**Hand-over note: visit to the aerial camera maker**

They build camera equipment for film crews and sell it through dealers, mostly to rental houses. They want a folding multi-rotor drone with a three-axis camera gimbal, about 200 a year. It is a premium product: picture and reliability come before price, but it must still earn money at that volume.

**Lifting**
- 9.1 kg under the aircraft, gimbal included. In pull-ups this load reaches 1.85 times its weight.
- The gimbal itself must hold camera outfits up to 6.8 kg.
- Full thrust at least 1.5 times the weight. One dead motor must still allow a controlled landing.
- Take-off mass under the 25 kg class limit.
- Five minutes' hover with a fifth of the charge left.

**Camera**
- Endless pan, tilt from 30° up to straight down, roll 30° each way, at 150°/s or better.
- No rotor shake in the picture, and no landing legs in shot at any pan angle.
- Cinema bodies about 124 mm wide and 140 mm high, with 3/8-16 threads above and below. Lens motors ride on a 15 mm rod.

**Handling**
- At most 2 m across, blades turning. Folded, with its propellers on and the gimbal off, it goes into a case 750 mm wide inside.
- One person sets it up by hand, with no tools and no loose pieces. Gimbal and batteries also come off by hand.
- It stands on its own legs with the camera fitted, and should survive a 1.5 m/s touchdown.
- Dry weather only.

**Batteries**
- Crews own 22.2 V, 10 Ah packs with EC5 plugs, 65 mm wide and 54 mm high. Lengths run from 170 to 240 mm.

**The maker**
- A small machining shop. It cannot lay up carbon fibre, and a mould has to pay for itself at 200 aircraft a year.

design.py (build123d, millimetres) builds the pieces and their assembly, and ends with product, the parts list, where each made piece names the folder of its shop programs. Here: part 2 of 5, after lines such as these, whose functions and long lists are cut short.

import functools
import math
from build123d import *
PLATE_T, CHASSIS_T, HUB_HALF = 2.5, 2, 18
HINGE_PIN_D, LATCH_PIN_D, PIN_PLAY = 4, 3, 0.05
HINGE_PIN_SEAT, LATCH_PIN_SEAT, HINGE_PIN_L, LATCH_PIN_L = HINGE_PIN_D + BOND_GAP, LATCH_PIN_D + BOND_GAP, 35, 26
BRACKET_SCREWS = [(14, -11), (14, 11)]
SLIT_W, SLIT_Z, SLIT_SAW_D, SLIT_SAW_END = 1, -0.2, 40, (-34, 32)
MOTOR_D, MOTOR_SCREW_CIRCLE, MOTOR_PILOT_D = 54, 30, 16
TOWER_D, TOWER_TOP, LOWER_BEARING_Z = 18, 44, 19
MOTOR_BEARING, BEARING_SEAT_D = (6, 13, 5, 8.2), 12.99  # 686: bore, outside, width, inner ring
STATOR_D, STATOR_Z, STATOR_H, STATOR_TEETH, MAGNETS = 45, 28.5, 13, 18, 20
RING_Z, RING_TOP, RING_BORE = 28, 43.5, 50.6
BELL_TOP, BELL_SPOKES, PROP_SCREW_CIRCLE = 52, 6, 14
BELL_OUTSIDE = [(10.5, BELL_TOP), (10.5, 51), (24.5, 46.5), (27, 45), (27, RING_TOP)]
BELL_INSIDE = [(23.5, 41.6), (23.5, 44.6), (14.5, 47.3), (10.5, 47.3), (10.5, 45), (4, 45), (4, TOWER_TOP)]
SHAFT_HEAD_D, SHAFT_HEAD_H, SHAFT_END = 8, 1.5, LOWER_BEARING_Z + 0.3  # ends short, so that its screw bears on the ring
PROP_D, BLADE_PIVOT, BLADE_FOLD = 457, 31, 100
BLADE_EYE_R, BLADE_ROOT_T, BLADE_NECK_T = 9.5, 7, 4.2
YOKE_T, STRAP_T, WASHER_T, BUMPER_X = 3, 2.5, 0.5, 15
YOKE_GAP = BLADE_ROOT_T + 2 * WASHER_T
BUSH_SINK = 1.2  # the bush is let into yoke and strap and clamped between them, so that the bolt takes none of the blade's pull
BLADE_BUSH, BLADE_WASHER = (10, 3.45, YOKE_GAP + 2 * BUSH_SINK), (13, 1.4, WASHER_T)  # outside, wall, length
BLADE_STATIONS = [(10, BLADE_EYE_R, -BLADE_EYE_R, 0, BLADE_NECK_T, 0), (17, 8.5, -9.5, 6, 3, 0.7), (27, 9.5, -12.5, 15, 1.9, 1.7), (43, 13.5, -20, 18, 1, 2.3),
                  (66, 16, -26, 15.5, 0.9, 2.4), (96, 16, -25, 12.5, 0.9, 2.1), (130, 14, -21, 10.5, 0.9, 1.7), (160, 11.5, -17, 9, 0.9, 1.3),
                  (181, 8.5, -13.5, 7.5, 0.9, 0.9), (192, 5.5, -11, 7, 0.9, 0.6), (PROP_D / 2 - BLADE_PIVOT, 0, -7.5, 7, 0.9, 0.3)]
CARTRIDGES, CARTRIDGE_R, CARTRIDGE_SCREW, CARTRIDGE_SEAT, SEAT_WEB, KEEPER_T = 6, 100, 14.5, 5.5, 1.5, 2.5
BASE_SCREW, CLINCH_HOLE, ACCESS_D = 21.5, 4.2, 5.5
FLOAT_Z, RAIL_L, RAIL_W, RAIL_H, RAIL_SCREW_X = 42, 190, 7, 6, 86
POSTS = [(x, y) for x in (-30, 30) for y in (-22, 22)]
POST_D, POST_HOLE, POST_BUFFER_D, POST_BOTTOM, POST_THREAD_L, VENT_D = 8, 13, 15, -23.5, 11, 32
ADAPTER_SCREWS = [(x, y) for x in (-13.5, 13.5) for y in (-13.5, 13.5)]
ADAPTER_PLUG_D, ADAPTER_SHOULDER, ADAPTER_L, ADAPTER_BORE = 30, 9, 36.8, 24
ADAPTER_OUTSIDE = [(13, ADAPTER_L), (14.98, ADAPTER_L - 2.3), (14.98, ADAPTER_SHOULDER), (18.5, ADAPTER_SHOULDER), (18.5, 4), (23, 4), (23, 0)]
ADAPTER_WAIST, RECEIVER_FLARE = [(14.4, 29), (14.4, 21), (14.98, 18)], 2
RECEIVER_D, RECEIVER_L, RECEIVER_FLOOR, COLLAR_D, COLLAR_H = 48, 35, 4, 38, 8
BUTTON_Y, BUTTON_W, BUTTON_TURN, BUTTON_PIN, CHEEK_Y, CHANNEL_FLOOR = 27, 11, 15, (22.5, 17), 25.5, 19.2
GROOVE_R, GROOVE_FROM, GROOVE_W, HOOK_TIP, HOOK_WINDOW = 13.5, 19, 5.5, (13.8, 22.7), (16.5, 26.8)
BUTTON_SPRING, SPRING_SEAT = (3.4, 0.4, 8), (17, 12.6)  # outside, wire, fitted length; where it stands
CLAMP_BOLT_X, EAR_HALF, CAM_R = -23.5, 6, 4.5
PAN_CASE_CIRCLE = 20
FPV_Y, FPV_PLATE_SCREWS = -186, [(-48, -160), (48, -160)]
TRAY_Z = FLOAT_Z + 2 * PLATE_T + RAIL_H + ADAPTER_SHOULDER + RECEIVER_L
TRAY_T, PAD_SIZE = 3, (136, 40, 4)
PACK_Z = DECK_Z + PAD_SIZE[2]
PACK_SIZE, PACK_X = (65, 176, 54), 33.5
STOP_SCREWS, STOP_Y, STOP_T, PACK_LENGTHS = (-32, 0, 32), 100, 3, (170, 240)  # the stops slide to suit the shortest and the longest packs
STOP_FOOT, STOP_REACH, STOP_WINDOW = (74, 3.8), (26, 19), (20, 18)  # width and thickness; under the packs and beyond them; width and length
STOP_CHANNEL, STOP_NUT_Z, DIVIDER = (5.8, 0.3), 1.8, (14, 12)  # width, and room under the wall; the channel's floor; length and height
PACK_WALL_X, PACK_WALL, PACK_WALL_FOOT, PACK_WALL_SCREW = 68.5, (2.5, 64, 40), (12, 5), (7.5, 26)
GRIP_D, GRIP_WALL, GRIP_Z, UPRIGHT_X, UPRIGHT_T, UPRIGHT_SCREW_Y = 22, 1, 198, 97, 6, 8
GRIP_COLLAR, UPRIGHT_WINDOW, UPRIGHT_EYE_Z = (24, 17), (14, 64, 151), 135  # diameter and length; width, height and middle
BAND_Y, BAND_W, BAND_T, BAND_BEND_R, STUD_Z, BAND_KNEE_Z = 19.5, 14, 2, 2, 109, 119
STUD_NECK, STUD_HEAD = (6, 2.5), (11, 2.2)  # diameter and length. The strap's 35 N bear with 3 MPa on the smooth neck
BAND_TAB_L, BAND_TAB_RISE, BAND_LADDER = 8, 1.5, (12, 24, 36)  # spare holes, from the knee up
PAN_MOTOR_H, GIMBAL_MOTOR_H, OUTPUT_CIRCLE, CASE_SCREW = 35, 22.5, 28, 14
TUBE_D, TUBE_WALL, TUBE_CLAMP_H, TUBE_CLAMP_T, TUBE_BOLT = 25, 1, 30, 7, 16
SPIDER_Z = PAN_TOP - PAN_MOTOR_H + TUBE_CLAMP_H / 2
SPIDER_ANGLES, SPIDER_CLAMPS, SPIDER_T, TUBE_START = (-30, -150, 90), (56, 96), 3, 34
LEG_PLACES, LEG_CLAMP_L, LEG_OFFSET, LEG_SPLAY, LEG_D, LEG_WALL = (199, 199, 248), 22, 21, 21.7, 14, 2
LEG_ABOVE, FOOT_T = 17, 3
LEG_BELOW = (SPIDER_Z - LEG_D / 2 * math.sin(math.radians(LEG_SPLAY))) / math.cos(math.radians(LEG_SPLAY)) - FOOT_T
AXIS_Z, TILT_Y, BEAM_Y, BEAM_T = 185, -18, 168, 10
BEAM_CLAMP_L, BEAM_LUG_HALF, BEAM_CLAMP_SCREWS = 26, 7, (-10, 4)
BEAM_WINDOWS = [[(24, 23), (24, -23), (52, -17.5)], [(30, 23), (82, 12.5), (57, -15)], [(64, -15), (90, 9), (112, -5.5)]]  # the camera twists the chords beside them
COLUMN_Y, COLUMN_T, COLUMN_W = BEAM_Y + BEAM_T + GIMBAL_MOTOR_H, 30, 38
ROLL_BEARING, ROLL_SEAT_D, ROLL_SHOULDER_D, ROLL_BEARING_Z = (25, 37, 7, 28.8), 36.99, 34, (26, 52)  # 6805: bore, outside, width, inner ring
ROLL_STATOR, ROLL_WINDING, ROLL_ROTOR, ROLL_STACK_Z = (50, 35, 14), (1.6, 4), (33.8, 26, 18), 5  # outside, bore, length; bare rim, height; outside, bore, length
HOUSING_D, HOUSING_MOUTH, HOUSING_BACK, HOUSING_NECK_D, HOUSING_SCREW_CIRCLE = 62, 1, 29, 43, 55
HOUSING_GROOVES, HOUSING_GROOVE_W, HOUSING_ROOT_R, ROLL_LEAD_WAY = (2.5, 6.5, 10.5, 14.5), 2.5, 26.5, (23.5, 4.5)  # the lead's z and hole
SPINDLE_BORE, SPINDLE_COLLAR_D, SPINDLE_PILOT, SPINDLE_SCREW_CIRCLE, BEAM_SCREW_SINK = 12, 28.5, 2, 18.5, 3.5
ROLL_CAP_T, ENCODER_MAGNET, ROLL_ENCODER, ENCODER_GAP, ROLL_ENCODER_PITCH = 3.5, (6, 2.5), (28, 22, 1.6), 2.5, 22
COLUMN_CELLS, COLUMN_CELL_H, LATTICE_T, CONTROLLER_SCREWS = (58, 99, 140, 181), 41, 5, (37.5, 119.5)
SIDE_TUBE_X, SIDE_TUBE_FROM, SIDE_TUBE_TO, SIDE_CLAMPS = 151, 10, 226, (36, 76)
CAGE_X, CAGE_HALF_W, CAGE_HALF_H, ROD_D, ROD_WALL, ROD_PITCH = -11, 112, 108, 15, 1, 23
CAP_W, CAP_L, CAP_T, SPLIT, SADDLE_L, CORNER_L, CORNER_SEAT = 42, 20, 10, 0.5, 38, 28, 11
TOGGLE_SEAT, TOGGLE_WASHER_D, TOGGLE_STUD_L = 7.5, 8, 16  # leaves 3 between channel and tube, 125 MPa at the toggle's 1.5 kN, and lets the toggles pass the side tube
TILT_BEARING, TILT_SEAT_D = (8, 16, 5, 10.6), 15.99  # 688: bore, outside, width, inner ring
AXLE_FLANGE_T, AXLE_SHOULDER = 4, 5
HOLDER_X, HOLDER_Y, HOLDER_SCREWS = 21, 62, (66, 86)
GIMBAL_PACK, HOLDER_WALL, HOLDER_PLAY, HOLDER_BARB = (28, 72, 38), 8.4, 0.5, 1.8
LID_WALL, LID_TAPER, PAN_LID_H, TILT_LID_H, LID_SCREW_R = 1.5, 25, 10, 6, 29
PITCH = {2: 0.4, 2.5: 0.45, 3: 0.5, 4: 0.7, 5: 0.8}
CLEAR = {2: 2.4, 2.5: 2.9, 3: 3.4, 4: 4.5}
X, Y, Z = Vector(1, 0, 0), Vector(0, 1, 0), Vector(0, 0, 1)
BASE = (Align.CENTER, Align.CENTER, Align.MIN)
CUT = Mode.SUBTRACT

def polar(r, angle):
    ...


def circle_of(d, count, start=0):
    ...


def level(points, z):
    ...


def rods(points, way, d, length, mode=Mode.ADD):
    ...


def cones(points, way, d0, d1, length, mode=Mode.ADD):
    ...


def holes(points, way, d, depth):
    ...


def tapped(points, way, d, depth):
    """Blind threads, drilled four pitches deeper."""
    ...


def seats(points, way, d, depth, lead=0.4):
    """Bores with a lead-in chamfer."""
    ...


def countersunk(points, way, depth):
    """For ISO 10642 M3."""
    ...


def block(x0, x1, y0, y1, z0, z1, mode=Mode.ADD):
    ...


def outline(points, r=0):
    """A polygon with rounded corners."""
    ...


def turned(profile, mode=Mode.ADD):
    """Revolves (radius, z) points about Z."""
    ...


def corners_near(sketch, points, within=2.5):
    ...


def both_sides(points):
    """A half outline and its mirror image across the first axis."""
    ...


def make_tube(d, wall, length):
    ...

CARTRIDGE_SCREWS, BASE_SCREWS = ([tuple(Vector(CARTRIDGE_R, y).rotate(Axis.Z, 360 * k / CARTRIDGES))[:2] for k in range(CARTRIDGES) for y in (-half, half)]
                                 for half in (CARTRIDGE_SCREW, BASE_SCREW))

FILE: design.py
def make_stator():
    with BuildPart() as stator:
        with BuildSketch():
            Circle(STATOR_D / 2)
            with PolarLocations(18, STATOR_TEETH, 180 / STATOR_TEETH):
                Rectangle(10, 1, mode=CUT)
            Circle(TOWER_D / 2, mode=CUT)
        extrude(amount=STATOR_H)
        with BuildSketch(Plane.YZ.offset(13.2)), Locations((0, STATOR_H / 2)):
            SlotOverall(STATOR_H + 5.4, 3.5, rotation=90)
        with BuildSketch(Plane.YZ.offset(21)), Locations((0, STATOR_H / 2)):
            SlotOverall(STATOR_H + 5.8, 5.6, rotation=90)
        coil = loft(mode=Mode.PRIVATE)
        with PolarLocations(0, STATOR_TEETH):
            add(coil)
    return stator.part


def make_magnet_ring():
    with BuildPart() as ring:
        add(make_tube(MOTOR_D, (MOTOR_D - RING_BORE) / 2, RING_TOP - RING_Z))
        with BuildSketch(Plane.XY.offset(STATOR_Z - RING_Z)):
            with PolarLocations(STATOR_D / 2 + 1.9, MAGNETS):
                Rectangle(3, 6)
        extrude(amount=STATOR_H - 0.2)
    return ring.part


BELL_SPIGOT = [(RING_BORE / 2 - 0.3, BELL_INSIDE[0][1]), (RING_BORE / 2 - 0.03, BELL_INSIDE[0][1] + 0.3), (RING_BORE / 2 - 0.03, RING_TOP), (MOTOR_D / 2, RING_TOP)]


def make_motor_bell():
    with BuildPart() as bell:
        turned([(0, BELL_TOP), *BELL_OUTSIDE, *BELL_SPIGOT[-2::-1], *BELL_INSIDE, (0, TOWER_TOP)])
        with BuildSketch(Plane.XY.offset(RING_Z)) as windows:
            Circle(23.2)
            Circle(11, mode=CUT)
            with PolarLocations(15, BELL_SPOKES, 30):
                Rectangle(20, 3, mode=CUT)
            fillet(windows.vertices().filter_by(lambda v: abs(v.Y) > 1), 2.2)
        extrude(amount=BELL_TOP, mode=CUT)
        seats([(0, 0, BELL_TOP)], -Z, MOTOR_BEARING[0], 10, 0.3)
        holes(level(circle_of(PROP_SCREW_CIRCLE, 4), BELL_TOP), -Z, 3, 10)
    return bell.part


# The journal is a slide fit in the bearings; the seat under the head is pressed into the bell.
SHAFT_OUTSIDE = [(2.7, SHAFT_END), (2.995, SHAFT_END + 0.4), (2.995, TOWER_TOP), (3.01, TOWER_TOP + 0.5), (3.01, BELL_TOP),
                 (SHAFT_HEAD_D / 2 - 0.02, BELL_TOP), (SHAFT_HEAD_D / 2 - 0.02, BELL_TOP + SHAFT_HEAD_H)]


def make_motor_shaft():
    with BuildPart() as shaft:
        turned([(0, SHAFT_END), *SHAFT_OUTSIDE, (0, BELL_TOP + SHAFT_HEAD_H)])
        tapped([(0, 0, SHAFT_END)], Z, 4, 8)
    return shaft.part


SPACER_SIZE = (8, 0.95, TOWER_TOP - LOWER_BEARING_Z - 2 * MOTOR_BEARING[2])


def make_bearing_spacer():
    """Lets the shaft's screw clamp both inner rings"""
    return make_tube(*SPACER_SIZE)


def yoke_outline():
    with BuildSketch() as sketch:
        add(outline(both_sides([(-BLADE_PIVOT - 0.9, 6.4), (0, 11.2), (BLADE_PIVOT + 0.9, 6.4)])))
        fillet(corners_near(sketch, [(0, 11.2), (0, -11.2)]), 12)
        with Locations((-BLADE_PIVOT, 0), (BLADE_PIVOT, 0)):
            Circle(6.48)
    return sketch.sketch


BLADE_PIVOTS = [(-BLADE_PIVOT, 0), (BLADE_PIVOT, 0)]
BUMPER_PEG = (7, 4)


def make_propeller_yoke():
    with BuildPart() as yoke:
        extrude(yoke_outline(), YOKE_T)
        with BuildSketch(Plane.XY.offset(YOKE_T)), Locations((-BUMPER_X, 0), (BUMPER_X, 0)):
            SlotOverall(*BUMPER_PEG)
        extrude(amount=YOKE_GAP)
        seats([(0, 0, 0)], Z, SHAFT_HEAD_D, YOKE_T, 0.3)
        holes(level(circle_of(PROP_SCREW_CIRCLE, 4), 0), Z, 3.2, YOKE_T)
        holes(level(BLADE_PIVOTS, 0), Z, 3.1, YOKE_T)
        holes(level(BLADE_PIVOTS, YOKE_T), -Z, BLADE_BUSH[0] + 0.05, BUSH_SINK)
    return yoke.part


def make_propeller_strap():
    """The key reaches the four mounting screws through its slots, so that the propeller is built and balanced on the bench and goes on whole."""
    with BuildPart() as strap:
        with BuildSketch():
            add(yoke_outline())
            SlotOverall(20, 6, mode=CUT)
            with Locations((-22, 0), (22, 0)):
                SlotOverall(7, 4.4, mode=CUT)
            with Locations((0, -PROP_SCREW_CIRCLE / 2), (0, PROP_SCREW_CIRCLE / 2)):
                SlotOverall(14, 3.4, mode=CUT)
        extrude(amount=STRAP_T)
        holes(level(BLADE_PIVOTS, 0), Z, 3.1, STRAP_T)
        holes(level(BLADE_PIVOTS, 0), Z, BLADE_BUSH[0] + 0.05, BUSH_SINK)
    return strap.part


def make_blade_bumper():
    """Its two sloping faces stop the blade's neck."""
    lean = math.radians(BLADE_FOLD - 90)
    nose = BLADE_PIVOT - BUMPER_X - BLADE_EYE_R / math.cos(lean)
    with BuildPart() as bumper:
        with BuildSketch():
            add(outline(both_sides([(-5, 5), (nose - 6.5 * math.tan(lean), 6.5), (nose - 1.5 * math.tan(lean), 1.5)])))
            SlotOverall(*BUMPER_PEG, mode=CUT)
        extrude(amount=YOKE_GAP)
    return bumper.part


def make_blade_bush():
    return make_tube(*BLADE_BUSH)


def aerofoil(span, lead, trail, pitch, edge, crown, hand):
    slope = math.tan(math.radians(pitch))
    at = lambda f, up: Vector(span, hand * (lead + f * (trail - lead)), (lead + f * (trail - lead)) * slope + up)
    shape = ((0, 0), (0.12, 0.7), (0.35, 1), (0.7, 0.6), (1, 0))
    top = [at(f, edge / 2 + crown * h) for f, h in shape]
    under = [at(f, -edge / 2 - 0.1 * crown * h) for f, h in shape]
    fractions = [f for f, _ in shape]
    return Wire([Edge.make_spline(top, parameters=fractions), Edge.make_line(top[-1], under[-1]),
                 Edge.make_spline(under[::-1], parameters=[1 - f for f in fractions[::-1]]), Edge.make_line(under[0], top[0])])


def make_blade(hand):
    """18 x 6 inch. hand 1 turns anticlockwise seen from above, -1 clockwise."""
    with BuildPart() as blade:
        Cylinder(BLADE_EYE_R, BLADE_ROOT_T)
        Box(BLADE_STATIONS[0][0], 2 * BLADE_EYE_R, BLADE_NECK_T, align=(Align.MIN, Align.CENTER, Align.CENTER))
        add(Solid.make_loft([aerofoil(*station, hand) for station in BLADE_STATIONS]))
        holes([(0, 0, -BLADE_ROOT_T)], Z, BLADE_BUSH[0] + 0.2, 2 * BLADE_ROOT_T)
    return blade.part


def make_left_blade():
    return make_blade(1)


def make_right_blade():
    return make_blade(-1)


# ---------------------------------------------------------------- isolators, floating frame and quick releases

def make_ring_bed(bosses):
    places = [(0, side * y) for side in (-1, 1) for y in bosses]
    with BuildPart() as bed:
        with BuildSketch():
            RectangleRounded(10, 2 * bosses[-1] + 8.4, 4)
        extrude(amount=SEAT_WEB)
        cones(level(places, SEAT_WEB), Z, 8, 7.6, CARTRIDGE_SEAT - SEAT_WEB)
        holes(level(places, 0), Z, CLEAR[2.5], CARTRIDGE_SEAT)
    return bed.part


def make_cartridge_seat():
    return make_ring_bed([CARTRIDGE_SCREW])


def make_cartridge_base():
    return make_ring_bed([CARTRIDGE_SCREW, BASE_SCREW])


def make_ring_bar(screw, hole):
    """Runs through the rings and pinches them on their bed."""
    with BuildPart() as bar:
        with BuildSketch() as plan:
            SlotCenterToCenter(2 * screw, 5.4, rotation=90)
            Rectangle(6, 2 * CARTRIDGE_SCREW, mode=CUT)
            Rectangle(3, 2 * CARTRIDGE_SCREW)
            with Locations((0, -CARTRIDGE_SCREW), (0, CARTRIDGE_SCREW)):
                Circle(2.7)
            fillet([v for v in plan.vertices() if abs(abs(v.X) - 1.5) < 0.01], 3.2)
        extrude(amount=KEEPER_T)
        holes([(0, -screw, 0), (0, screw, 0)], Z, hole, KEEPER_T)
    return bar.part


def make_cartridge_keeper():
    return make_ring_bar(CARTRIDGE_SCREW, 2.5)


def make_base_keeper():
    return make_ring_bar(BASE_SCREW, CLEAR[2.5])


RAIL_SCREWS = [(x, y) for x in (-RAIL_SCREW_X, RAIL_SCREW_X) for y in (POSTS[0][1], POSTS[1][1])]


def make_floating_plate():
    with BuildPart() as plate:
        with BuildSketch():
            add(outline(both_sides([(108, 30), (80, 78), (38, 103), (-38, 103), (-80, 78), (-108, 30)]), 8))
            for sy in (-1, 1):
                for x0, x1 in ((-26, -3), (3, 26)):
                    add(outline([(x0, sy * 33), (x1, sy * 33), (x1, sy * 62), (x0, sy * 62)], 3.2), mode=CUT)
                add(outline([(-26, sy * 68), (26, sy * 68), (26, sy * 95), (-26, sy * 95)], 3.2), mode=CUT)
                for sx in (-1, 1):
                    add(outline([(sx * 33, sy * 33), (sx * 97, sy * 33), (sx * 74, sy * 71), (sx * 33, sy * 71)], 3.2), mode=CUT)
            with Locations((-62, 0), (0, 0), (62, 0)):
                RectangleRounded(50, 28, 5, mode=CUT)
        extrude(amount=PLATE_T)
        holes(level(POSTS + RAIL_SCREWS, 0), Z, CLEAR[3], PLATE_T)
        holes(level(CARTRIDGE_SCREWS, 0), Z, CLEAR[2.5], PLATE_T)
        holes(level(BASE_SCREWS, 0), Z, ACCESS_D, PLATE_T)
    return plate.part


def make_stiffening_rail():
    with BuildPart() as rail:
        Box(RAIL_L, RAIL_W, RAIL_H, align=BASE)
        holes([(POSTS[0][0], 0, 0), (POSTS[-1][0], 0, 0)], Z, CLEAR[3], RAIL_H)
        holes([(-RAIL_SCREW_X, 0, 0), (RAIL_SCREW_X, 0, 0)], Z, 3, RAIL_H)
    return rail.part


def make_tie_post():
    """Carries the lower adapter up through the hub to the floating plate"""
    length = FLOAT_Z - POST_BOTTOM
    with BuildPart() as post:
        Cylinder(POST_D / 2, length, align=BASE)
        chamfer(post.edges().filter_by(GeomType.CIRCLE), 0.3)
        tapped([(0, 0, 0)], Z, 3, POST_THREAD_L)
        tapped([(0, 0, length)], -Z, 3, POST_THREAD_L)
    return post.part


def make_adapter_plate():
    x, y = POSTS[-1]
    with BuildPart() as plate:
        with BuildSketch():
            RectangleRounded(2 * x + 11, 2 * y + 11, 5.5)
            Circle(ADAPTER_BORE / 2, mode=CUT)
            with Locations((-x - 8, 0), (x + 8, 0)):
                Circle(13, mode=CUT)
        extrude(amount=PLATE_T)
        holes(level(POSTS, 0), Z, CLEAR[3], PLATE_T)
        countersunk(level(ADAPTER_SCREWS, 0), Z, PLATE_T)
    return plate.part

def make_male_adapter():
    with BuildPart() as adapter:
        turned([(0, ADAPTER_L), *ADAPTER_OUTSIDE, (0, 0)])
        low = ADAPTER_SHOULDER + GROOVE_FROM
        turned([(GROOVE_R, low), (20, low), (20, low + GROOVE_W), (GROOVE_R, low + GROOVE_W)], CUT)
        turned([*ADAPTER_WAIST, (20, ADAPTER_WAIST[-1][1]), (20, ADAPTER_WAIST[0][1])], CUT)
        holes([(0, 0, 0)], Z, ADAPTER_BORE, ADAPTER_L)
        holes(level(ADAPTER_SCREWS, 0), Z, 3, 4)
        holes(level(ADAPTER_SCREWS, 0), Z, 3 - PITCH[3], ADAPTER_SHOULDER)
    return adapter.part


COLLAR_SAW_D, COLLAR_SAW_X = 80, -44
CHANNEL_W = BUTTON_W + 0.3


def make_receiver():
    """z runs from its mouth inward."""
    neck = COLLAR_H + SLIT_W
    with BuildPart() as receiver:
        with BuildSketch() as collar:
            Circle(COLLAR_D / 2)
            with Locations((CLAMP_BOLT_X + 3, 0)):
                Rectangle(14, 2 * EAR_HALF)
            fillet(corners_near(collar, [(-18, -EAR_HALF), (-18, EAR_HALF)]), 2.2)
        extrude(amount=neck)
        with BuildSketch(Plane.XY.offset(neck)) as body:
            Circle(RECEIVER_D / 2)
            Rectangle(LATCH_PIN_L, 2 * CHEEK_Y)
            fillet([v for v in body.vertices() if 15 < abs(v.Y) < CHEEK_Y - 1], 3.2)
        extrude(amount=RECEIVER_L - neck)
        seats([(0, 0, 0)], Z, ADAPTER_PLUG_D, RECEIVER_L - RECEIVER_FLOOR, RECEIVER_FLARE)
        block(-30, -10, -1.1, 1.1, 0, COLLAR_H, CUT)
        holes([(COLLAR_SAW_X, 0, COLLAR_H)], Z, COLLAR_SAW_D, SLIT_W)
        holes([(CLAMP_BOLT_X, -EAR_HALF, COLLAR_H / 2)], Y, CLEAR[3], 2 * EAR_HALF)
        for side in (-1, 1):
            block(-CHANNEL_W / 2, CHANNEL_W / 2, *sorted((side * CHANNEL_FLOOR, side * BUTTON_Y)), neck, RECEIVER_L, CUT)
            holes([(0, side * SPRING_SEAT[0], SPRING_SEAT[1])], side * Y, BUTTON_SPRING[0] + 0.2, 4)
            holes([(-LATCH_PIN_L / 2, side * BUTTON_PIN[0], BUTTON_PIN[1])], X, LATCH_PIN_SEAT, LATCH_PIN_L)
        with BuildSketch(Plane.XZ), Locations((0, sum(HOOK_WINDOW) / 2)):
            RectangleRounded(CHANNEL_W, HOOK_WINDOW[1] - HOOK_WINDOW[0], 2.1)
        extrude(amount=BUTTON_Y, both=True, mode=CUT)
        holes(level(circle_of(PAN_CASE_CIRCLE, 4), RECEIVER_L), -Z, CLEAR[3], RECEIVER_FLOOR)
        holes([(0, 0, RECEIVER_L)], -Z, 8, RECEIVER_FLOOR)
        tapped(level(ADAPTER_SCREWS, RECEIVER_L), -Z, 3, 7)
    return receiver.part


def make_release_button():
    """A pull on the plug draws the hook in, until the heel bears on the channel's floor; pressed, its toe does."""
    (y, z), (tip, top), toe, turn = BUTTON_PIN, HOOK_TIP, COLLAR_H + SLIT_W + 0.5, math.radians(BUTTON_TURN)
    under = y + (CHANNEL_FLOOR - y + (z - toe) * math.sin(turn)) / math.cos(turn)
    back, heel = CHANNEL_FLOOR + 1.2, HOOK_WINDOW[1] + 2
    with BuildPart() as button:
        with BuildSketch(Plane.YZ) as side:
            add(outline([(under, toe), (BUTTON_Y, toe), (BUTTON_Y, heel), (CHANNEL_FLOOR, heel), (CHANNEL_FLOOR, top), (tip, top), (tip, top - 0.6), (tip + 2.7, z + 2.6),
                         (back, z + 2.6), (back, z - 3)]))
            fillet(corners_near(side, [(CHANNEL_FLOOR, top), (back, z + 2.6)], 0.1), 1.6)
            fillet(corners_near(side, [(BUTTON_Y, toe), (BUTTON_Y, heel)], 0.1), 1)
        extrude(amount=BUTTON_W / 2, both=True)
        holes([(-BUTTON_W / 2, y, z)], X, LATCH_PIN_D + PIN_PLAY, BUTTON_W)
        holes([(0, *SPRING_SEAT)], Y, BUTTON_SPRING[0] + 0.2, BUTTON_SPRING[2])
    return button.part


def make_button_spring():
    return make_tube(*BUTTON_SPRING)


CAM_THROW, CAM_PAST_CENTRE, BARREL_D, LEVER_H, FORK_DEPTH, LEVER_R, LEVER_TURN = 0.4, 12, 5, 7, 3.7, 26, 130
CAM_BITE = 0.05  # the collar screw is set half a turn past touch, and its patch keeps it there: the collar then holds 4 N m
CAM_CENTRE = (CLAMP_BOLT_X, CAM_BITE - EAR_HALF - CAM_R - CAM_THROW)


def make_cam_lever():
    """Shut, its cam is past centre and its nose rests on the collar."""
    with BuildPart() as lever:
        with BuildSketch() as plan:
            with BuildLine():
                CenterArc((0, 0), LEVER_R, 207, 75)
            trace(line_width=3)
            with Locations(Vector(CAM_CENTRE) + Vector(polar(CAM_THROW, 90 + CAM_PAST_CENTRE))):
                Circle(CAM_R)
            fillet([v for v in plan.vertices() if v.X < -10 and v.Y < -13], 2.2)
            with Locations(polar(COLLAR_D / 2 + 4, 262)):
                SlotOverall(8, 3, rotation=262)
            fillet(corners_near(plan, [polar(LEVER_R - 1.5, 262)], 2), 2.2)
        extrude(amount=LEVER_H / 2, both=True)
        block(-30, CAM_CENTRE[0] + 6, CAM_CENTRE[1] - FORK_DEPTH, 0, -1.7, 1.7, CUT)
        holes([(*CAM_CENTRE, -LEVER_H / 2)], Z, BARREL_D, LEVER_H)
    return lever.part


def make_cam_barrel():
    with BuildPart() as barrel:
        Cylinder(BARREL_D / 2 - 0.03, LEVER_H)
        holes([(0, -BARREL_D / 2, 0)], Y, 3, BARREL_D)
    return barrel.part


# ---------------------------------------------------------------- battery tray

UPRIGHT_SCREWS = [(sx * (UPRIGHT_X + UPRIGHT_T / 2), sy * UPRIGHT_SCREW_Y) for sx in (-1, 1) for sy in (-1, 1)]
PACK_WALL_SCREWS = [(sx * (PACK_WALL_X + PACK_WALL_SCREW[0]), sy * PACK_WALL_SCREW[1]) for sx in (-1, 1) for sy in (-1, 1)]


def make_tray_base():
    end = UPRIGHT_X + UPRIGHT_T + 3
    with BuildPart() as plate:
        with BuildSketch():
            add(outline(both_sides([(end, 26), (70, 54), (-70, 54), (-end, 26)]), 6))
            with GridLocations(88, 54, 2, 2):
                RectangleRounded(40, 38, 5, mode=CUT)
            with GridLocations(164, 0, 2, 1):
                RectangleRounded(20, 40, 5, mode=CUT)
            with GridLocations(0, 74, 1, 2):
                RectangleRounded(32, 18, 5, mode=CUT)
        extrude(amount=TRAY_T)
        holes(level(ADAPTER_SCREWS + UPRIGHT_SCREWS + PACK_WALL_SCREWS, 0), Z, CLEAR[3], TRAY_T)
    return plate.part


def make_tray_deck():
    quarter = [(68, 20), (20, 20), (20, 58), (38, 66), (38, 114)]
    with BuildPart() as plate:
        with BuildSketch():
            add(outline(both_sides([*quarter, *[(-x, y) for x, y in quarter[::-1]]]), 4))
            with GridLocations(16, 88, 2, 2):
                SlotOverall(40, 8, rotation=90, mode=CUT)
            with GridLocations(32, 158, 2, 2):
                RectangleRounded(24, 20, 4, mode=CUT)
            with GridLocations(88, 0, 2, 1):
                RectangleRounded(34, 24, 4, mode=CUT)
        extrude(amount=PLATE_T)
        countersunk(level(ADAPTER_SCREWS, PLATE_T), -Z, PLATE_T)
        holes([(x, side * STOP_Y, 0) for x in STOP_SCREWS for side in (-1, 1)], Z, CLEAR[3], PLATE_T)
    return plate.part


def make_battery_pad():
    length, w, t = PAD_SIZE
    with BuildPart() as pad:
        with BuildSketch() as plan:
            Rectangle(length, w)
            chamfer(plan.vertices(), 8)
        extrude(amount=t)
    return pad.part


def make_battery_stop():
    """Its slotted foot slides under the packs. The screws' heads lie in channels, which keep them from turning, so that hand knobs set the stop from below."""
    face, gap = PACK_SIZE[1] / 2, PACK_X - PACK_SIZE[0] / 2
    (w, t), (under, beyond), (channel, room), (reach, height) = STOP_FOOT, STOP_REACH, STOP_CHANNEL, DIVIDER
    outer, inner = (face + STOP_Y - length / 2 for length in PACK_LENGTHS)
    with BuildPart() as stop:
        wall = outline([(-w / 2, 0), (w / 2, 0), (31, 22), (7, 22), (3, 9), (-3, 9), (-7, 22), (-31, 22)], 1.5)
        extrude(Plane.XZ.offset(-face) * wall, -STOP_T)
        with BuildSketch():
            with Locations((0, face + (beyond - under) / 2)):
                RectangleRounded(w, under + beyond, 1.5)
            with Locations(*[(x / 2, face - under / 2) for x in STOP_SCREWS if x]):
                RectangleRounded(*STOP_WINDOW, 3, mode=CUT)
        extrude(amount=t)
        fillet([e for e in stop.edges().filter_by(Axis.X) if e.length > 60 and (e.center() - (0, face + STOP_T, t)).length < 0.1], 3)
        with BuildSketch(Plane.XZ.offset(-face - STOP_T)):  # its rim
            add(wall)
            offset(amount=-2, mode=CUT)
        extrude(amount=-1)
        with BuildSketch(Plane.XY.offset(t + room)):  # keeps the packs apart
            add(outline([(-gap, face - reach), (gap, face - reach), (gap, face - 3.5), (3, face), (-3, face), (-gap, face - 3.5)]))
        extrude(amount=height - t - room)
        for x in STOP_SCREWS:
            block(x - channel / 2, x + channel / 2, inner - 3.5, face + beyond, STOP_NUT_Z, t + room, CUT)
            block(x - channel / 2, x + channel / 2, face + STOP_T + 1, face + beyond, STOP_NUT_Z, 2 * t, CUT)
        with BuildSketch(), Locations(*[(x, (inner + outer) / 2) for x in STOP_SCREWS]):
            SlotCenterToCenter(outer - inner, CLEAR[3], rotation=90)
        extrude(amount=STOP_NUT_Z, mode=CUT)
    return stop.part


def make_pack_wall():
    """Keeps a pack on the tray should its strap slip or tear. Its origin is at the foot of its inner face."""
    (t, length, height), (reach, foot), (x, y) = PACK_WALL, PACK_WALL_FOOT, PACK_WALL_SCREW
    with BuildPart() as wall:
        with BuildSketch(Plane.XZ) as section:
            add(outline([(0, 0), (reach, 0), (reach, foot), (t, foot), (t, height), (0, height)]))
            fillet(corners_near(section, [(t, foot)], 0.1), 3.2)
        extrude(amount=length / 2, both=True)
        fillet(wall.edges().filter_by(Axis.X).group_by(Axis.Z)[-1], 4)
        holes([(x, -y, 0), (x, y, 0)], Z, 3, foot)
    return wall.part


GRIP_SEAT_D, GRIP_CAP = GRIP_D + 0.1, (19, 0.5)


def make_handle_upright():
    (collar, reach), (w, h, middle) = GRIP_COLLAR, UPRIGHT_WINDOW
    foot, r, half, shoulder = TRAY_Z + TRAY_T, collar / 2, BAND_Y + BAND_W / 2 - 0.5, BAND_KNEE_Z - 3
    eyes = [(side * (w / 2 + 0.5), UPRIGHT_EYE_Z) for side in (-1, 1)]
    with BuildPart() as upright:
        with BuildSketch(Plane.YZ) as side:
            add(outline([(-half, foot), (half, foot), (half, shoulder), (r, shoulder), (r, GRIP_Z), (-r, GRIP_Z), (-r, shoulder), (-half, shoulder)]))
            with Locations((0, GRIP_Z)):
                Circle(r)
            with Locations((0, middle)):
                RectangleRounded(w, h, 4, mode=CUT)
            with Locations(*eyes):
                Circle(3)
            fillet(corners_near(side, eyes, 3.1), 3.2)
            fillet(corners_near(side, [(-r, shoulder), (r, shoulder)], 0.1), 3.2)
        extrude(amount=UPRIGHT_T)
        rods([(0, 0, GRIP_Z)], -X, collar, reach)
        seats([(-reach, 0, GRIP_Z)], X, GRIP_SEAT_D, reach, 0.3)
        holes([(UPRIGHT_T, 0, GRIP_Z)], -X, *GRIP_CAP)
        tapped([(UPRIGHT_T / 2, side * UPRIGHT_SCREW_Y, foot) for side in (-1, 1)], Z, 3, 7)
        holes([(0, side * BAND_Y, STUD_Z) for side in (-1, 1)], X, 3, UPRIGHT_T)
        holes([(0, y, z) for y, z in eyes], X, CLEAR[2.5], UPRIGHT_T)
    return upright.part


STUD_L = STUD_NECK[1] + STUD_HEAD[1]
STUD_OUTSIDE = [(STUD_NECK[0] / 2, 0), (STUD_NECK[0] / 2, STUD_NECK[1]), (STUD_HEAD[0] / 2 - 0.4, STUD_NECK[1]), (STUD_HEAD[0] / 2, STUD_NECK[1] + 0.4),
                (STUD_HEAD[0] / 2, STUD_L - 1.2), (STUD_HEAD[0] / 2 - 1.2, STUD_L)]


def make_strap_stud():
    """A spool, screwed tight on the upright."""
    with BuildPart() as stud:
        turned([(0, 0), *STUD_OUTSIDE, (0, STUD_L)])
        countersunk([(0, 0, STUD_L)], -Z, STUD_L)
    return stud.part


def make_handle_grip():
    return make_tube(GRIP_D, GRIP_WALL, 2 * UPRIGHT_X)


# The middle of the strap, from its pull tab over the stud, the knee and the packs' edge
BAND_X, BAND_FOOT = UPRIGHT_X + UPRIGHT_T + BAND_T / 2, STUD_Z - 7.5
BAND_PATH = [(BAND_X + BAND_TAB_L, BAND_FOOT + BAND_TAB_RISE), (BAND_X, BAND_FOOT), (BAND_X, BAND_KNEE_Z), (PACK_X + PACK_SIZE[0] / 2 - 2.6, PACK_Z + PACK_SIZE[2] + BAND_T / 2 - 0.2)]


def make_battery_strap():
    """Stretched by half, its holes pulled over the studs' heads."""
    with BuildPart() as strap:
        with BuildLine(Plane.XZ):
            FilletPolyline(*BAND_PATH, *[(-x, z) for x, z in BAND_PATH[::-1]], radius=BAND_BEND_R + BAND_T / 2)
        with BuildSketch(Plane((BAND_PATH[0][0], 0, BAND_PATH[0][1]), x_dir=Y, z_dir=(BAND_TAB_L, 0, BAND_TAB_RISE))):
            Rectangle(BAND_W, BAND_T)
        sweep()
        for side in (-1, 1):
            knee, edge = (Vector(side * x, 0, z) for x, z in BAND_PATH[2:])
            along = (edge - knee).normalized()
            across = along.cross(Y)
            holes([(side * UPRIGHT_X, 0, STUD_Z)], side * X, STUD_NECK[0], 2 * UPRIGHT_T)
            holes([knee + along * step - across * BAND_T for step in BAND_LADDER], across, STUD_NECK[0], 2 * BAND_T)
    return strap.part


# ---------------------------------------------------------------- radio and pilot's camera mounts

RADIO_SCREWS = [(86, 3), (86, 18)]
FPV_SCREWS = [(x, FPV_Y) for x in (-8, 0, 8)]
FPV_BRIDGE_SCREWS = [(x, y) for x in (-28, 28) for y in (FPV_Y, FPV_Y + 10)]


def make_radio_bracket():
    with BuildPart() as bracket:
        with BuildSketch():
            add(outline([(9, -16), (50, -16), (92, -2), (92, 24), (50, 16), (9, 16)], 4))
            add(outline([(20, 11), (58, 11), (20, -6)], 2.2), mode=CUT)
            add(outline([(24, -11), (50, -11), (80, -1), (80, 14)], 2.2), mode=CUT)
        extrude(amount=PLATE_T)
        holes(level(BRACKET_SCREWS + RADIO_SCREWS, 0), Z, CLEAR[2.5], PLATE_T)
    return bracket.part


def make_pilot_camera_plate():
    half = [(23, -161), (23, FPV_Y - 6), (35, FPV_Y - 6), (54, -172), (54, -154)]
    with BuildPart() as plate:
        with BuildSketch():
            add(outline([*half, *[(-x, y) for x, y in half[::-1]]], 3.2))
            for side in (-1, 1):
                add(outline([(side * 34, -183), (side * 46, -169), (side * 35, -161)], 2.2), mode=CUT)
        extrude(amount=PLATE_T)
        holes(level(FPV_PLATE_SCREWS + FPV_BRIDGE_SCREWS, 0), Z, CLEAR[3], PLATE_T)
    return plate.part


def make_pilot_camera_bridge():
    half = [(33, -6), (33, 15), (23, 15), (18, 6)]
    with BuildPart() as bridge:
        extrude(outline([*[(x, FPV_Y + y) for x, y in half], *[(-x, FPV_Y + y) for x, y in half[::-1]]], 3.2), PLATE_T)
        holes(level(FPV_BRIDGE_SCREWS, 0), Z, CLEAR[3], PLATE_T)
        holes(level(FPV_SCREWS, 0), Z, CLEAR[2.5], PLATE_T)
    return bridge.part


# ---------------------------------------------------------------- gimbal: pan link with its legs

SPIDER_BOLTS = [tuple(Vector(r, y).rotate(Axis.Z, a))[:2] for a in SPIDER_ANGLES for r in SPIDER_CLAMPS for y in (-TUBE_BOLT, TUBE_BOLT)]
LID_SCREWS = circle_of(2 * LID_SCREW_R, 3, SPIDER_ANGLES[0] + 60)
HOLDER_POINTS = [(HOLDER_X + 4, y) for y in HOLDER_SCREWS]


def make_spider_plate(top):
    end, half, t = SPIDER_CLAMPS[-1] + 6, TUBE_BOLT + 5, CHASSIS_T if top else SPIDER_T
    with BuildPart() as plate:
        with BuildSketch() as plan:
            for angle in SPIDER_ANGLES:
                add(outline([(0, -half), (end, -half), (end, half), (0, half)], 4).rotate(Axis.Z, angle))
            Circle(33)
            if top:
                add(outline([(10, HOLDER_SCREWS[0] - 6), (HOLDER_X + 8, HOLDER_SCREWS[0] - 6), (HOLDER_X + 8, HOLDER_SCREWS[1] + 6), (10, HOLDER_SCREWS[1] + 6)], 3))
            with PolarLocations(sum(SPIDER_CLAMPS) / 2, 3, SPIDER_ANGLES[0]):
                RectangleRounded(26, 22, 5, mode=CUT)
            Circle(22 if top else 6, mode=CUT)
        extrude(amount=t)
        holes(level(SPIDER_BOLTS + (HOLDER_POINTS if top else circle_of(OUTPUT_CIRCLE, 4) + LID_SCREWS), 0), Z, CLEAR[3], t)
    return plate.part


def make_spider_top_plate():
    return make_spider_plate(True)


def make_spider_bottom_plate():
    return make_spider_plate(False)


def make_pan_lid():
    """Covers the pan motor's screws, and its lead as far as the rear arm's outer clamp. z runs down from the spider."""
    r, half, end = LID_SCREW_R + 4, 12, SPIDER_CLAMPS[-1] - 6
    screws = [(x, -y) for x, y in LID_SCREWS]
    with BuildPart() as lid:
        for inset, mode in ((0, Mode.ADD), (LID_WALL, CUT)):
            h = PAN_LID_H - inset
            lean = h * math.tan(math.radians(LID_TAPER))
            cones([(0, 0, 0)], Z, 2 * (r - inset), 2 * (r - inset - lean), h, mode)
            extrude(Plane.XZ * outline([(inset - half, 0), (half - inset, 0), (half - inset - lean, h), (inset + lean - half, h)]), end, mode=mode)
        cones(level(screws, 0), Z, 7, 4.6, 6)
        rods(level(screws, 0), Z, 5.4, 8.5)
        holes(level(screws, 0), Z, 2.3, 7.2)
    return lid.part


def make_tube_clamp():
    """One half. The tube lies along x."""
    with BuildPart() as clamp:
        with BuildSketch(Plane.YZ):
            add(outline([(-TUBE_BOLT - 3.5, 0.3), (TUBE_BOLT + 3.5, 0.3), (TUBE_BOLT + 3.5, TUBE_CLAMP_H / 2), (-TUBE_BOLT - 3.5, TUBE_CLAMP_H / 2)]))
            Circle(TUBE_D / 2, mode=CUT)
        extrude(amount=TUBE_CLAMP_T / 2, both=True)
        holes([(0, -TUBE_BOLT, 0), (0, TUBE_BOLT, 0)], Z, 3.2, TUBE_CLAMP_H)
    return clamp.part


def make_leg_arm():
    return make_tube(TUBE_D, TUBE_WALL, LEG_PLACES[0] + LEG_CLAMP_L / 2 - TUBE_START)


def make_side_tube():
    """Also the pan link's rear arm."""
    return make_tube(TUBE_D, TUBE_WALL, SIDE_TUBE_TO - SIDE_TUBE_FROM)


def make_leg():
    return make_tube(LEG_D, LEG_WALL, LEG_ABOVE + LEG_BELOW)


LEG_SEAT = Pos(0, LEG_OFFSET, 0) * Rot(0, -LEG_SPLAY, 0)
ARM_LUG_Y, LEG_LUG_Y, LEG_LUG_SCREWS, CLAMP_SLIT = -17, 11, (-9, 9), 2.2


def make_leg_clamp():
    ring, sleeve, joint = TUBE_D / 2 + 3, LEG_D / 2 + 3, 13.2
    with BuildPart() as clamp:
        with BuildSketch(Plane.YZ):
            Circle(ring)
            Rectangle(joint, 2 * ring, align=(Align.MIN, Align.CENTER))
            Rectangle(3.5 - ARM_LUG_Y, 11, align=(Align.MAX, Align.CENTER))
            with Locations((joint, 0)):
                Rectangle(10, 40, align=(Align.MIN, Align.CENTER), mode=CUT)
        extrude(amount=LEG_CLAMP_L / 2, both=True)
        with BuildSketch(Plane(LEG_SEAT)):
            Circle(sleeve)
            Rectangle(2 * sleeve, LEG_OFFSET - joint, align=(Align.CENTER, Align.MAX))
            Rectangle(11, LEG_LUG_Y + 3.5, align=(Align.CENTER, Align.MIN))
            with Locations((0, joint - LEG_OFFSET)):
                Rectangle(40, 10, align=(Align.CENTER, Align.MAX), mode=CUT)
        extrude(amount=LEG_ABOVE, both=True)
        holes([(-LEG_CLAMP_L / 2, 0, 0)], X, TUBE_D, LEG_CLAMP_L)
        block(-20, 20, -30, -11, -CLAMP_SLIT / 2, CLAMP_SLIT / 2, CUT)
        holes([(0, ARM_LUG_Y, 0)], Z, CLEAR[3], 20)
        holes([(0, ARM_LUG_Y, 0)], -Z, 3, 20)
        with Locations(LEG_SEAT):
            Cylinder(LEG_D / 2, 2 * LEG_ABOVE, mode=CUT)
            with Locations((0, 11, 0)):
                Box(CLAMP_SLIT, 11, 40, mode=CUT)
        across = Plane(LEG_SEAT).x_dir
        lugs = [(LEG_SEAT * Pos(0, LEG_LUG_Y, z)).position for z in LEG_LUG_SCREWS]
        holes(lugs, across, CLEAR[3], 10)
        holes(lugs, -across, 3, 10)
    return clamp.part


COLUMN_RISE = SPIDER_Z - AXIS_Z
COLUMN_CLAMP_SCREWS, COLUMN_SCREW_Z, COLUMN_LUG, COLUMN_FLARE = (0, 21), COLUMN_RISE + 18.5, 7, 9
COLUMN_STEP = HOUSING_BACK - GIMBAL_MOTOR_H
HOUSING_SCREWS, ROLL_COVER_SCREWS = circle_of(HOUSING_SCREW_CIRCLE, 6), circle_of(HOUSING_SCREW_CIRCLE, 2, 90)
CASE_SCREWS = [(u, v) for u in (-CASE_SCREW, CASE_SCREW) for v in (-CASE_SCREW, CASE_SCREW)]


def make_roll_column():
    """Hangs the roll housing from the rear arm. Its origin is on the roll axis, in its front face."""
    half, top, r = COLUMN_W / 2, COLUMN_SCREW_Z + 4, HOUSING_D / 2
    neck = math.sqrt(r**2 - half**2)
    with BuildPart() as column:
        with BuildSketch(Plane.XZ) as front:
            Circle(r)
            add(outline([(-half, 0), (half, 0), (half, COLUMN_RISE + 12), (COLUMN_LUG, COLUMN_RISE + 12), (COLUMN_LUG, top), (-COLUMN_LUG, top), (-COLUMN_LUG, COLUMN_RISE + 12), (-half, COLUMN_RISE + 12)]))
            fillet(corners_near(front, [(-half, neck), (half, neck)]), 8)
            fillet(corners_near(front, [(side * COLUMN_LUG, COLUMN_RISE + 12) for side in (-1, 1)]), 3.2)
            for z in COLUMN_CELLS:
                h = COLUMN_CELL_H / 2 - 2.5
                for side in (-1, 1):
                    add(outline([(side * 16.5, z - h), (side * 16.5, z + h), (side * 1.8, z)], 3.2), mode=CUT)
                    add(outline([(-13, z + side * (h - 0.5)), (13, z + side * (h - 0.5)), (0, z + side * 2)], 3.2), mode=CUT)
        extrude(amount=50, both=True)
        with BuildSketch(Plane.YZ):
            add(outline([(0, r + 1), (COLUMN_STEP, r + 1), (COLUMN_STEP, -r - 1), (COLUMN_T, -r - 1), (COLUMN_T, top), (-COLUMN_FLARE, top), (-COLUMN_FLARE, 200), (0, 138)]))
        extrude(amount=40, both=True, mode=Mode.INTERSECT)
        with BuildSketch(Plane.XZ.offset(-LATTICE_T)), Locations(*[(0, z) for z in COLUMN_CELLS]):  # hollow behind the lattice
            RectangleRounded(COLUMN_W - 4.6, COLUMN_CELL_H - 7, 6.5)
        extrude(amount=-COLUMN_T, mode=CUT)
        seats([(0, COLUMN_STEP, 0)], Y, HOUSING_NECK_D, COLUMN_T)
        holes([(x, 0, z) for x, z in HOUSING_SCREWS], Y, CLEAR[3], COLUMN_T)
        tapped([(x, COLUMN_T, z) for x, z in ROLL_COVER_SCREWS], -Y, 3, 7)
        seats([(0, -COLUMN_FLARE, COLUMN_RISE)], Y, TUBE_D, COLUMN_FLARE + COLUMN_T)
        block(-CLAMP_SLIT / 2, CLAMP_SLIT / 2, -10, 40, COLUMN_RISE, top, CUT)
        holes([(0, y, COLUMN_SCREW_Z) for y in COLUMN_CLAMP_SCREWS], X, CLEAR[3], COLUMN_LUG)
        holes([(0, y, COLUMN_SCREW_Z) for y in COLUMN_CLAMP_SCREWS], -X, 3, COLUMN_LUG)
        tapped([(0, COLUMN_T, z) for z in CONTROLLER_SCREWS], -Y, 3, 7)
    return column.part


HOUSING_END, WINDING_ROOM = ROLL_BEARING_Z[1] + ROLL_BEARING[2], ROLL_BEARING_Z[0]
HOUSING_NECK = [(HOUSING_NECK_D / 2 - 0.52, HOUSING_END), (HOUSING_NECK_D / 2 - 0.02, HOUSING_END - 0.5), (HOUSING_NECK_D / 2 - 0.02, HOUSING_BACK), (HOUSING_D / 2, HOUSING_BACK)]
STATOR_SEAT_R, STATOR_SHOULDER = ROLL_STATOR[0] / 2 + 0.025, ROLL_STACK_Z + ROLL_STATOR[2]
WINDING_ROOM_R = ROLL_STATOR[0] / 2 - ROLL_WINDING[0] + 1
HOUSING_FRONT_BORES = [(STATOR_SEAT_R + 0.4, HOUSING_MOUTH), (STATOR_SEAT_R, HOUSING_MOUTH + 0.4), (STATOR_SEAT_R, STATOR_SHOULDER), (WINDING_ROOM_R, STATOR_SHOULDER),
                       (WINDING_ROOM_R, WINDING_ROOM), (ROLL_SEAT_D / 2 + 0.4, WINDING_ROOM), (ROLL_SEAT_D / 2, WINDING_ROOM + 0.4), (ROLL_SEAT_D / 2, WINDING_ROOM + ROLL_BEARING[2]),
                       (ROLL_SHOULDER_D / 2, WINDING_ROOM + ROLL_BEARING[2])]
HOUSING_REAR_BORES = [(ROLL_SEAT_D / 2 + 0.4, HOUSING_END), (ROLL_SEAT_D / 2, HOUSING_END - 0.4), (ROLL_SEAT_D / 2, ROLL_BEARING_Z[1]), (ROLL_SHOULDER_D / 2, ROLL_BEARING_Z[1])]


def make_roll_housing():
    """A finned cup for the stator, and a neck for the two bearings, which goes through the column"""
    with BuildPart() as housing:
        turned([*HOUSING_NECK, (HOUSING_D / 2, HOUSING_MOUTH), *HOUSING_FRONT_BORES, *HOUSING_REAR_BORES[::-1]])
        for z in HOUSING_GROOVES:
            turned([(HOUSING_ROOT_R, z), (HOUSING_D, z), (HOUSING_D, z + HOUSING_GROOVE_W), (HOUSING_ROOT_R, z + HOUSING_GROOVE_W)], CUT)
        tapped(level(HOUSING_SCREWS, HOUSING_BACK), -Z, 3, 7.5)
        holes([(0, HOUSING_D / 2, ROLL_LEAD_WAY[0])], -Y, ROLL_LEAD_WAY[1], 8)
    return housing.part


ROTOR_Z = ROLL_STACK_Z + (ROLL_STATOR[2] - ROLL_ROTOR[2]) / 2
SPINDLE_END, ROTOR_SEAT_R, JOURNAL_R = HOUSING_END - 0.3, ROLL_ROTOR[1] / 2 - 0.015, ROLL_BEARING[0] / 2 - 0.005  # it ends short, so that its cap bears on the ring
SPINDLE_FRONT = [(ROTOR_SEAT_R - 0.4, -SPINDLE_PILOT), (ROTOR_SEAT_R, 0.4 - SPINDLE_PILOT), (ROTOR_SEAT_R, ROTOR_Z + ROLL_ROTOR[2]), (SPINDLE_COLLAR_D / 2, ROTOR_Z + ROLL_ROTOR[2])]
SPINDLE_REAR = [(JOURNAL_R - 0.5, SPINDLE_END), (JOURNAL_R, SPINDLE_END - 0.5), (JOURNAL_R, ROLL_BEARING_Z[0]), (SPINDLE_COLLAR_D / 2, ROLL_BEARING_Z[0])]
SPINDLE_SCREWS, ROLL_CAP_SCREWS = circle_of(SPINDLE_SCREW_CIRCLE, 4, 45), circle_of(SPINDLE_SCREW_CIRCLE, 3)
ROLL_SPACER = (SPINDLE_COLLAR_D, 1.7, ROLL_BEARING_Z[1] - ROLL_BEARING_Z[0] - ROLL_BEARING[2])


def make_roll_spindle():
    """Carries the beam and the motor's rotor"""
    with BuildPart() as spindle:
        turned([(SPINDLE_BORE / 2, -SPINDLE_PILOT), *SPINDLE_FRONT, *SPINDLE_REAR[::-1], (SPINDLE_BORE / 2, SPINDLE_END)])
        tapped(level(SPINDLE_SCREWS, -SPINDLE_PILOT), Z, 4, 9)
        tapped(level(ROLL_CAP_SCREWS, SPINDLE_END), -Z, 3, 7.5)
    return spindle.part


def make_roll_spacer():
    """Lets the cap clamp both inner rings"""
    return make_tube(*ROLL_SPACER)


def make_roll_cap():
    """Holds the spindle in its bearings, and carries the encoder's magnet"""
    with BuildPart() as cap:
        Cylinder(SPINDLE_COLLAR_D / 2, ROLL_CAP_T, align=BASE)
        holes([(0, 0, ROLL_CAP_T)], -Z, ENCODER_MAGNET[0] + 0.1, ENCODER_MAGNET[1])
        countersunk(level(ROLL_CAP_SCREWS, ROLL_CAP_T), -Z, ROLL_CAP_T)
    return cap.part


ROLL_ENCODER_Z, COLUMN_BACK, ROLL_COVER_EAR = HOUSING_END + ROLL_CAP_T + ENCODER_GAP, GIMBAL_MOTOR_H + COLUMN_T, 2.5
ROLL_ENCODER_SCREWS, ROLL_COVER_WAY = circle_of(ROLL_ENCODER_PITCH, 2), (ROLL_ENCODER_Z + ROLL_ENCODER[2] + 1.5, 3.5)  # the lead's z and hole


def make_roll_cover():
    """Centres on the housing's neck, and holds the encoder over its magnet"""
    bore, seat = HOUSING_NECK_D + 0.4, ROLL_ENCODER_Z + ROLL_ENCODER[2]
    with BuildPart() as cover:
        with BuildSketch(Plane.XY.offset(COLUMN_BACK)):
            SlotCenterToCenter(HOUSING_SCREW_CIRCLE, 7, rotation=90)
        extrude(amount=ROLL_COVER_EAR)
        rods([(0, 0, COLUMN_BACK)], Z, bore + 2 * LID_WALL, seat + 5 + LID_WALL - COLUMN_BACK)
        fillet(cover.edges().group_by(Axis.Z)[-1], LID_WALL)
        seats([(0, 0, COLUMN_BACK)], Z, bore, seat + 5 - COLUMN_BACK)
        rods(level(ROLL_ENCODER_SCREWS, seat), Z, 5, 5)
        holes(level(ROLL_ENCODER_SCREWS, seat), Z, 1.8, 5.5)
        holes(level(ROLL_COVER_SCREWS, COLUMN_BACK), Z, CLEAR[3], ROLL_COVER_EAR)
        holes([(0, bore / 2 - 1, ROLL_COVER_WAY[0])], Y, ROLL_COVER_WAY[1], 4)
    return cover.part

def make_pack_holder():
    """A cage for the gimbal's battery, which slides in from behind through a flared mouth."""
    w, length, h = GIMBAL_PACK
    inner, half, mouth = HOLDER_WALL + w + 2 * HOLDER_PLAY, h / 2 + HOLDER_PLAY, 40
    barb = HOLDER_WALL + w - HOLDER_BARB
    with BuildPart() as holder:
        block(0, inner + 2, -2.5, mouth, -half - 2.4, half + 2.4)
        fillet(holder.edges().filter_by(Axis.Y).group_by(Axis.X)[-1], 3)
        block(0, HOLDER_WALL, -3, mouth, TUBE_CLAMP_H / 2, h, CUT)
        block(0, HOLDER_WALL, -3, mouth, -h, -TUBE_CLAMP_H / 2, CUT)
        with BuildSketch(Plane.YZ.offset(HOLDER_WALL)):
            add(outline(both_sides([(0, half), (mouth - 3, half), (mouth, half + 1.5)])))
        extrude(amount=inner - HOLDER_WALL, mode=CUT)
        extrude(outline([(0, 30), (HOLDER_WALL - 2, 30), (HOLDER_WALL, 28), (HOLDER_WALL + 1, 28), (HOLDER_WALL + 1, mouth), (0, mouth)]), h, both=True, mode=CUT)
        with BuildSketch(Plane.YZ.offset(w)), Locations((19, 0)):
            RectangleRounded(24, 24, 3)
        extrude(amount=20, mode=CUT)
        holes([(4, y - HOLDER_Y, TUBE_CLAMP_H / 2) for y in HOLDER_SCREWS], -Z, 2.3, 10)
        # a springy tongue whose barb closes behind the pack, and which ends in a thumb tab
        extrude(outline([(inner, mouth - 1), (inner + 2, mouth - 1), (inner + 2, length + 4), (inner + 7, length + 9), (inner + 5.6, length + 10.4), (barb, length + 1.2),
                         (barb, length + 0.1), (inner, length + 0.1)]), 14, both=True)
    return holder.part


# ---------------------------------------------------------------- gimbal: roll link

BEAM_LUG_X = SIDE_TUBE_X + 17
BEAM_LUGS = [(s * BEAM_LUG_X, y) for s in (-1, 1) for y in BEAM_CLAMP_SCREWS]


def make_roll_beam():
    front_y = BEAM_T - BEAM_CLAMP_L
    with BuildPart() as beam:
        with BuildSketch(Plane.XZ):
            add(outline(both_sides([(SIDE_TUBE_X, 5.5), (20, 29), (-20, 29), (-SIDE_TUBE_X, 5.5)])))
            for s in (-1, 1):
                for corners in BEAM_WINDOWS:
                    add(outline([(s * x, z) for x, z in corners], 3.2), mode=CUT)
        extrude(amount=-BEAM_T)
        with BuildSketch(Plane.XZ.offset(-BEAM_T)):
            for s in (-1, 1):
                with Locations((s * SIDE_TUBE_X, 0)):
                    Circle(TUBE_D / 2 + 3)
                with Locations((s * (BEAM_LUG_X - 3.5), 0)):
                    Rectangle(14, 2 * BEAM_LUG_HALF)
        extrude(amount=BEAM_CLAMP_L)
        seats([(s * SIDE_TUBE_X, front_y, 0) for s in (-1, 1)], Y, TUBE_D, BEAM_CLAMP_L)
        for x0, x1 in ((-BEAM_LUG_X - 5, -SIDE_TUBE_X), (SIDE_TUBE_X, BEAM_LUG_X + 5)):
            block(x0, x1, front_y, BEAM_T, -CLAMP_SLIT / 2, CLAMP_SLIT / 2, CUT)
        holes(level(BEAM_LUGS, 0), Z, CLEAR[3], 10)
        holes(level(BEAM_LUGS, 0), -Z, 3, 10)
        screws = [(x, 0, z) for x, z in SPINDLE_SCREWS]
        holes(screws, Y, CLEAR[4], BEAM_T)
        holes(screws, Y, 7.5, BEAM_SCREW_SINK)
        seats([(0, BEAM_T, 0)], -Y, ROLL_ROTOR[1], SPINDLE_PILOT, 0.3)
    return beam.part


SIDE_BOLTS = [(x, y) for x in SIDE_CLAMPS for y in (-TUBE_BOLT, TUBE_BOLT)]
ENCODER_SCREWS = [(16, -TUBE_BOLT), (16, TUBE_BOLT)]


def make_tilt_plate(inner):
    """x runs back from the tilt axis along the side tube."""
    with BuildPart() as plate:
        with BuildSketch():
            add(outline([(0 if inner else -18, -TUBE_BOLT - 5), (SIDE_CLAMPS[1] + 6, -TUBE_BOLT - 5), (SIDE_CLAMPS[1] + 6, TUBE_BOLT + 5), (0 if inner else -18, TUBE_BOLT + 5)], 4 if inner else 6))
            if inner:
                Circle(27)
                Circle(5, mode=CUT)
            with Locations((sum(SIDE_CLAMPS) / 2, 0)):
                RectangleRounded(26, 20, 5, mode=CUT)
        extrude(amount=PLATE_T)
        holes(level(SIDE_BOLTS + (CASE_SCREWS if inner else ENCODER_SCREWS), 0), Z, CLEAR[3], PLATE_T)
    return plate.part


def make_tilt_motor_plate():
    return make_tilt_plate(True)


def make_tilt_cover_plate():
    return make_tilt_plate(False)


def make_encoder_cover():
    with BuildPart() as cover:
        extrude(outline(both_sides([(26, 10.5), (-13, 10.5), (-20, 5)]), 3), TUBE_CLAMP_H)
        with BuildSketch(Plane.XY.offset(TUBE_CLAMP_H)), Locations((ENCODER_SCREWS[0][0], 0)):
            SlotCenterToCenter(2 * TUBE_BOLT, 7, rotation=90)
        extrude(amount=-11)
        extrude(outline(both_sides([(24, 8.5), (-12, 8.5), (-18, 4)]), 2), TUBE_CLAMP_H - 2, mode=CUT)
        holes(level(ENCODER_SCREWS, TUBE_CLAMP_H), -Z, 2.3, 11)
        holes([(4, -11, 11)], Y, 7, 4)  # cable way
    return cover.part


def make_tilt_lid():
    """The faceted cover on the outer tilt plate."""
    half, front, rear = TUBE_BOLT - 3.5, -16, 48
    with BuildPart() as lid:
        with BuildSketch(), Locations((ENCODER_SCREWS[0][0], 0)):
            SlotCenterToCenter(2 * TUBE_BOLT, 7, rotation=90)
        extrude(amount=LID_WALL)
        for inset, mode in ((0, Mode.ADD), (LID_WALL, CUT)):
            plan = both_sides([(rear - inset, half - inset), (front + 8 + inset / 2, half - inset), (front + inset, half - 7 - inset / 2)])
            extrude(outline(plan), TILT_LID_H - inset, taper=LID_TAPER, mode=mode)
        holes(level(ENCODER_SCREWS, 0), Z, CLEAR[3], LID_WALL)
    return lid.part


PIVOT_FACE = SIDE_TUBE_X + CAGE_X - CAGE_HALF_W - CAP_T - AXLE_SHOULDER


def make_pivot_block():
    """Carries the tilt bearing. Its origin is where the side tube's axis meets the tilt axis."""
    mouth = SIDE_TUBE_FROM - TILT_Y + 20
    with BuildPart() as pivot:
        with BuildSketch(Plane.YZ.offset(-14.5)):
            Circle(14.5)
            Rectangle(mouth, 29, align=(Align.MIN, Align.CENTER))
        extrude(amount=29)
        block(PIVOT_FACE, 15, -15, 20, -15, 15, CUT)
        block(-15, 4, -15, 20, -15, 15, CUT)
        seats([(PIVOT_FACE, 0, 0)], -X, TILT_SEAT_D, TILT_BEARING[2], 0.3)
        holes([(0, 0, 0)], X, 14, 15)
        seats([(0, mouth, 0)], -Y, TUBE_D + 0.1, 20)
        holes([(0, mouth, 0)], -Y, 8, 30)  # cable way
    return pivot.part


AXLE_END = AXLE_SHOULDER + TILT_BEARING[2]
AXLE_OUTSIDE = [(3.6, AXLE_END), (4.003, AXLE_END - 0.4), (4.003, AXLE_SHOULDER), (5.2, AXLE_SHOULDER), (5.2, AXLE_FLANGE_T), (18, AXLE_FLANGE_T), (18, 0)]


def make_tilt_axle():
    with BuildPart() as axle:
        turned([(0, AXLE_END), *AXLE_OUTSIDE, (0, 0)])
        holes([(0, 0, 0)], Z, 5, AXLE_END)
        holes(level(circle_of(OUTPUT_CIRCLE, 2), 0), Z, 3, AXLE_FLANGE_T)
    return axle.part


# ---------------------------------------------------------------- gimbal: camera cage

ROD_PAIR = (-ROD_PITCH / 2, ROD_PITCH / 2)


def jaw_section():
    """Half of a clamp for two cage tubes, which lie along x at z = 0."""
    with BuildSketch(Plane.YZ) as section:
        add(outline([(-CAP_W / 2, SPLIT), (CAP_W / 2, SPLIT), (CAP_W / 2, CAP_T - 4), (CAP_W / 2 - 4, CAP_T), (4 - CAP_W / 2, CAP_T), (-CAP_W / 2, CAP_T - 4)]))
        with Locations(*[(y, 0) for y in ROD_PAIR]):
            Circle(ROD_D / 2, mode=CUT)
    return section.sketch


def make_cage_cap():
    """The toggle's cam lies in its channel."""
    with BuildPart() as cap:
        extrude(jaw_section(), CAP_L / 2, both=True)
        block(-CAP_L, CAP_L, -TOGGLE_WASHER_D / 2 - 0.2, TOGGLE_WASHER_D / 2 + 0.2, TOGGLE_SEAT, CAP_T, CUT)
        holes([(0, 0, 0)], Z, CLEAR[4], CAP_T)
    return cap.part


def make_cage_saddle():
    with BuildPart() as saddle:
        extrude(jaw_section(), SADDLE_L / 2, both=True)
        holes([(0, 0, 0)], Z, 4, CAP_T)
        holes(level(circle_of(OUTPUT_CIRCLE, 2), 0), Z, CLEAR[3], CAP_T)
        holes(level(circle_of(OUTPUT_CIRCLE, 2), 0), Z, 6, CAP_T - 4)
    return saddle.part
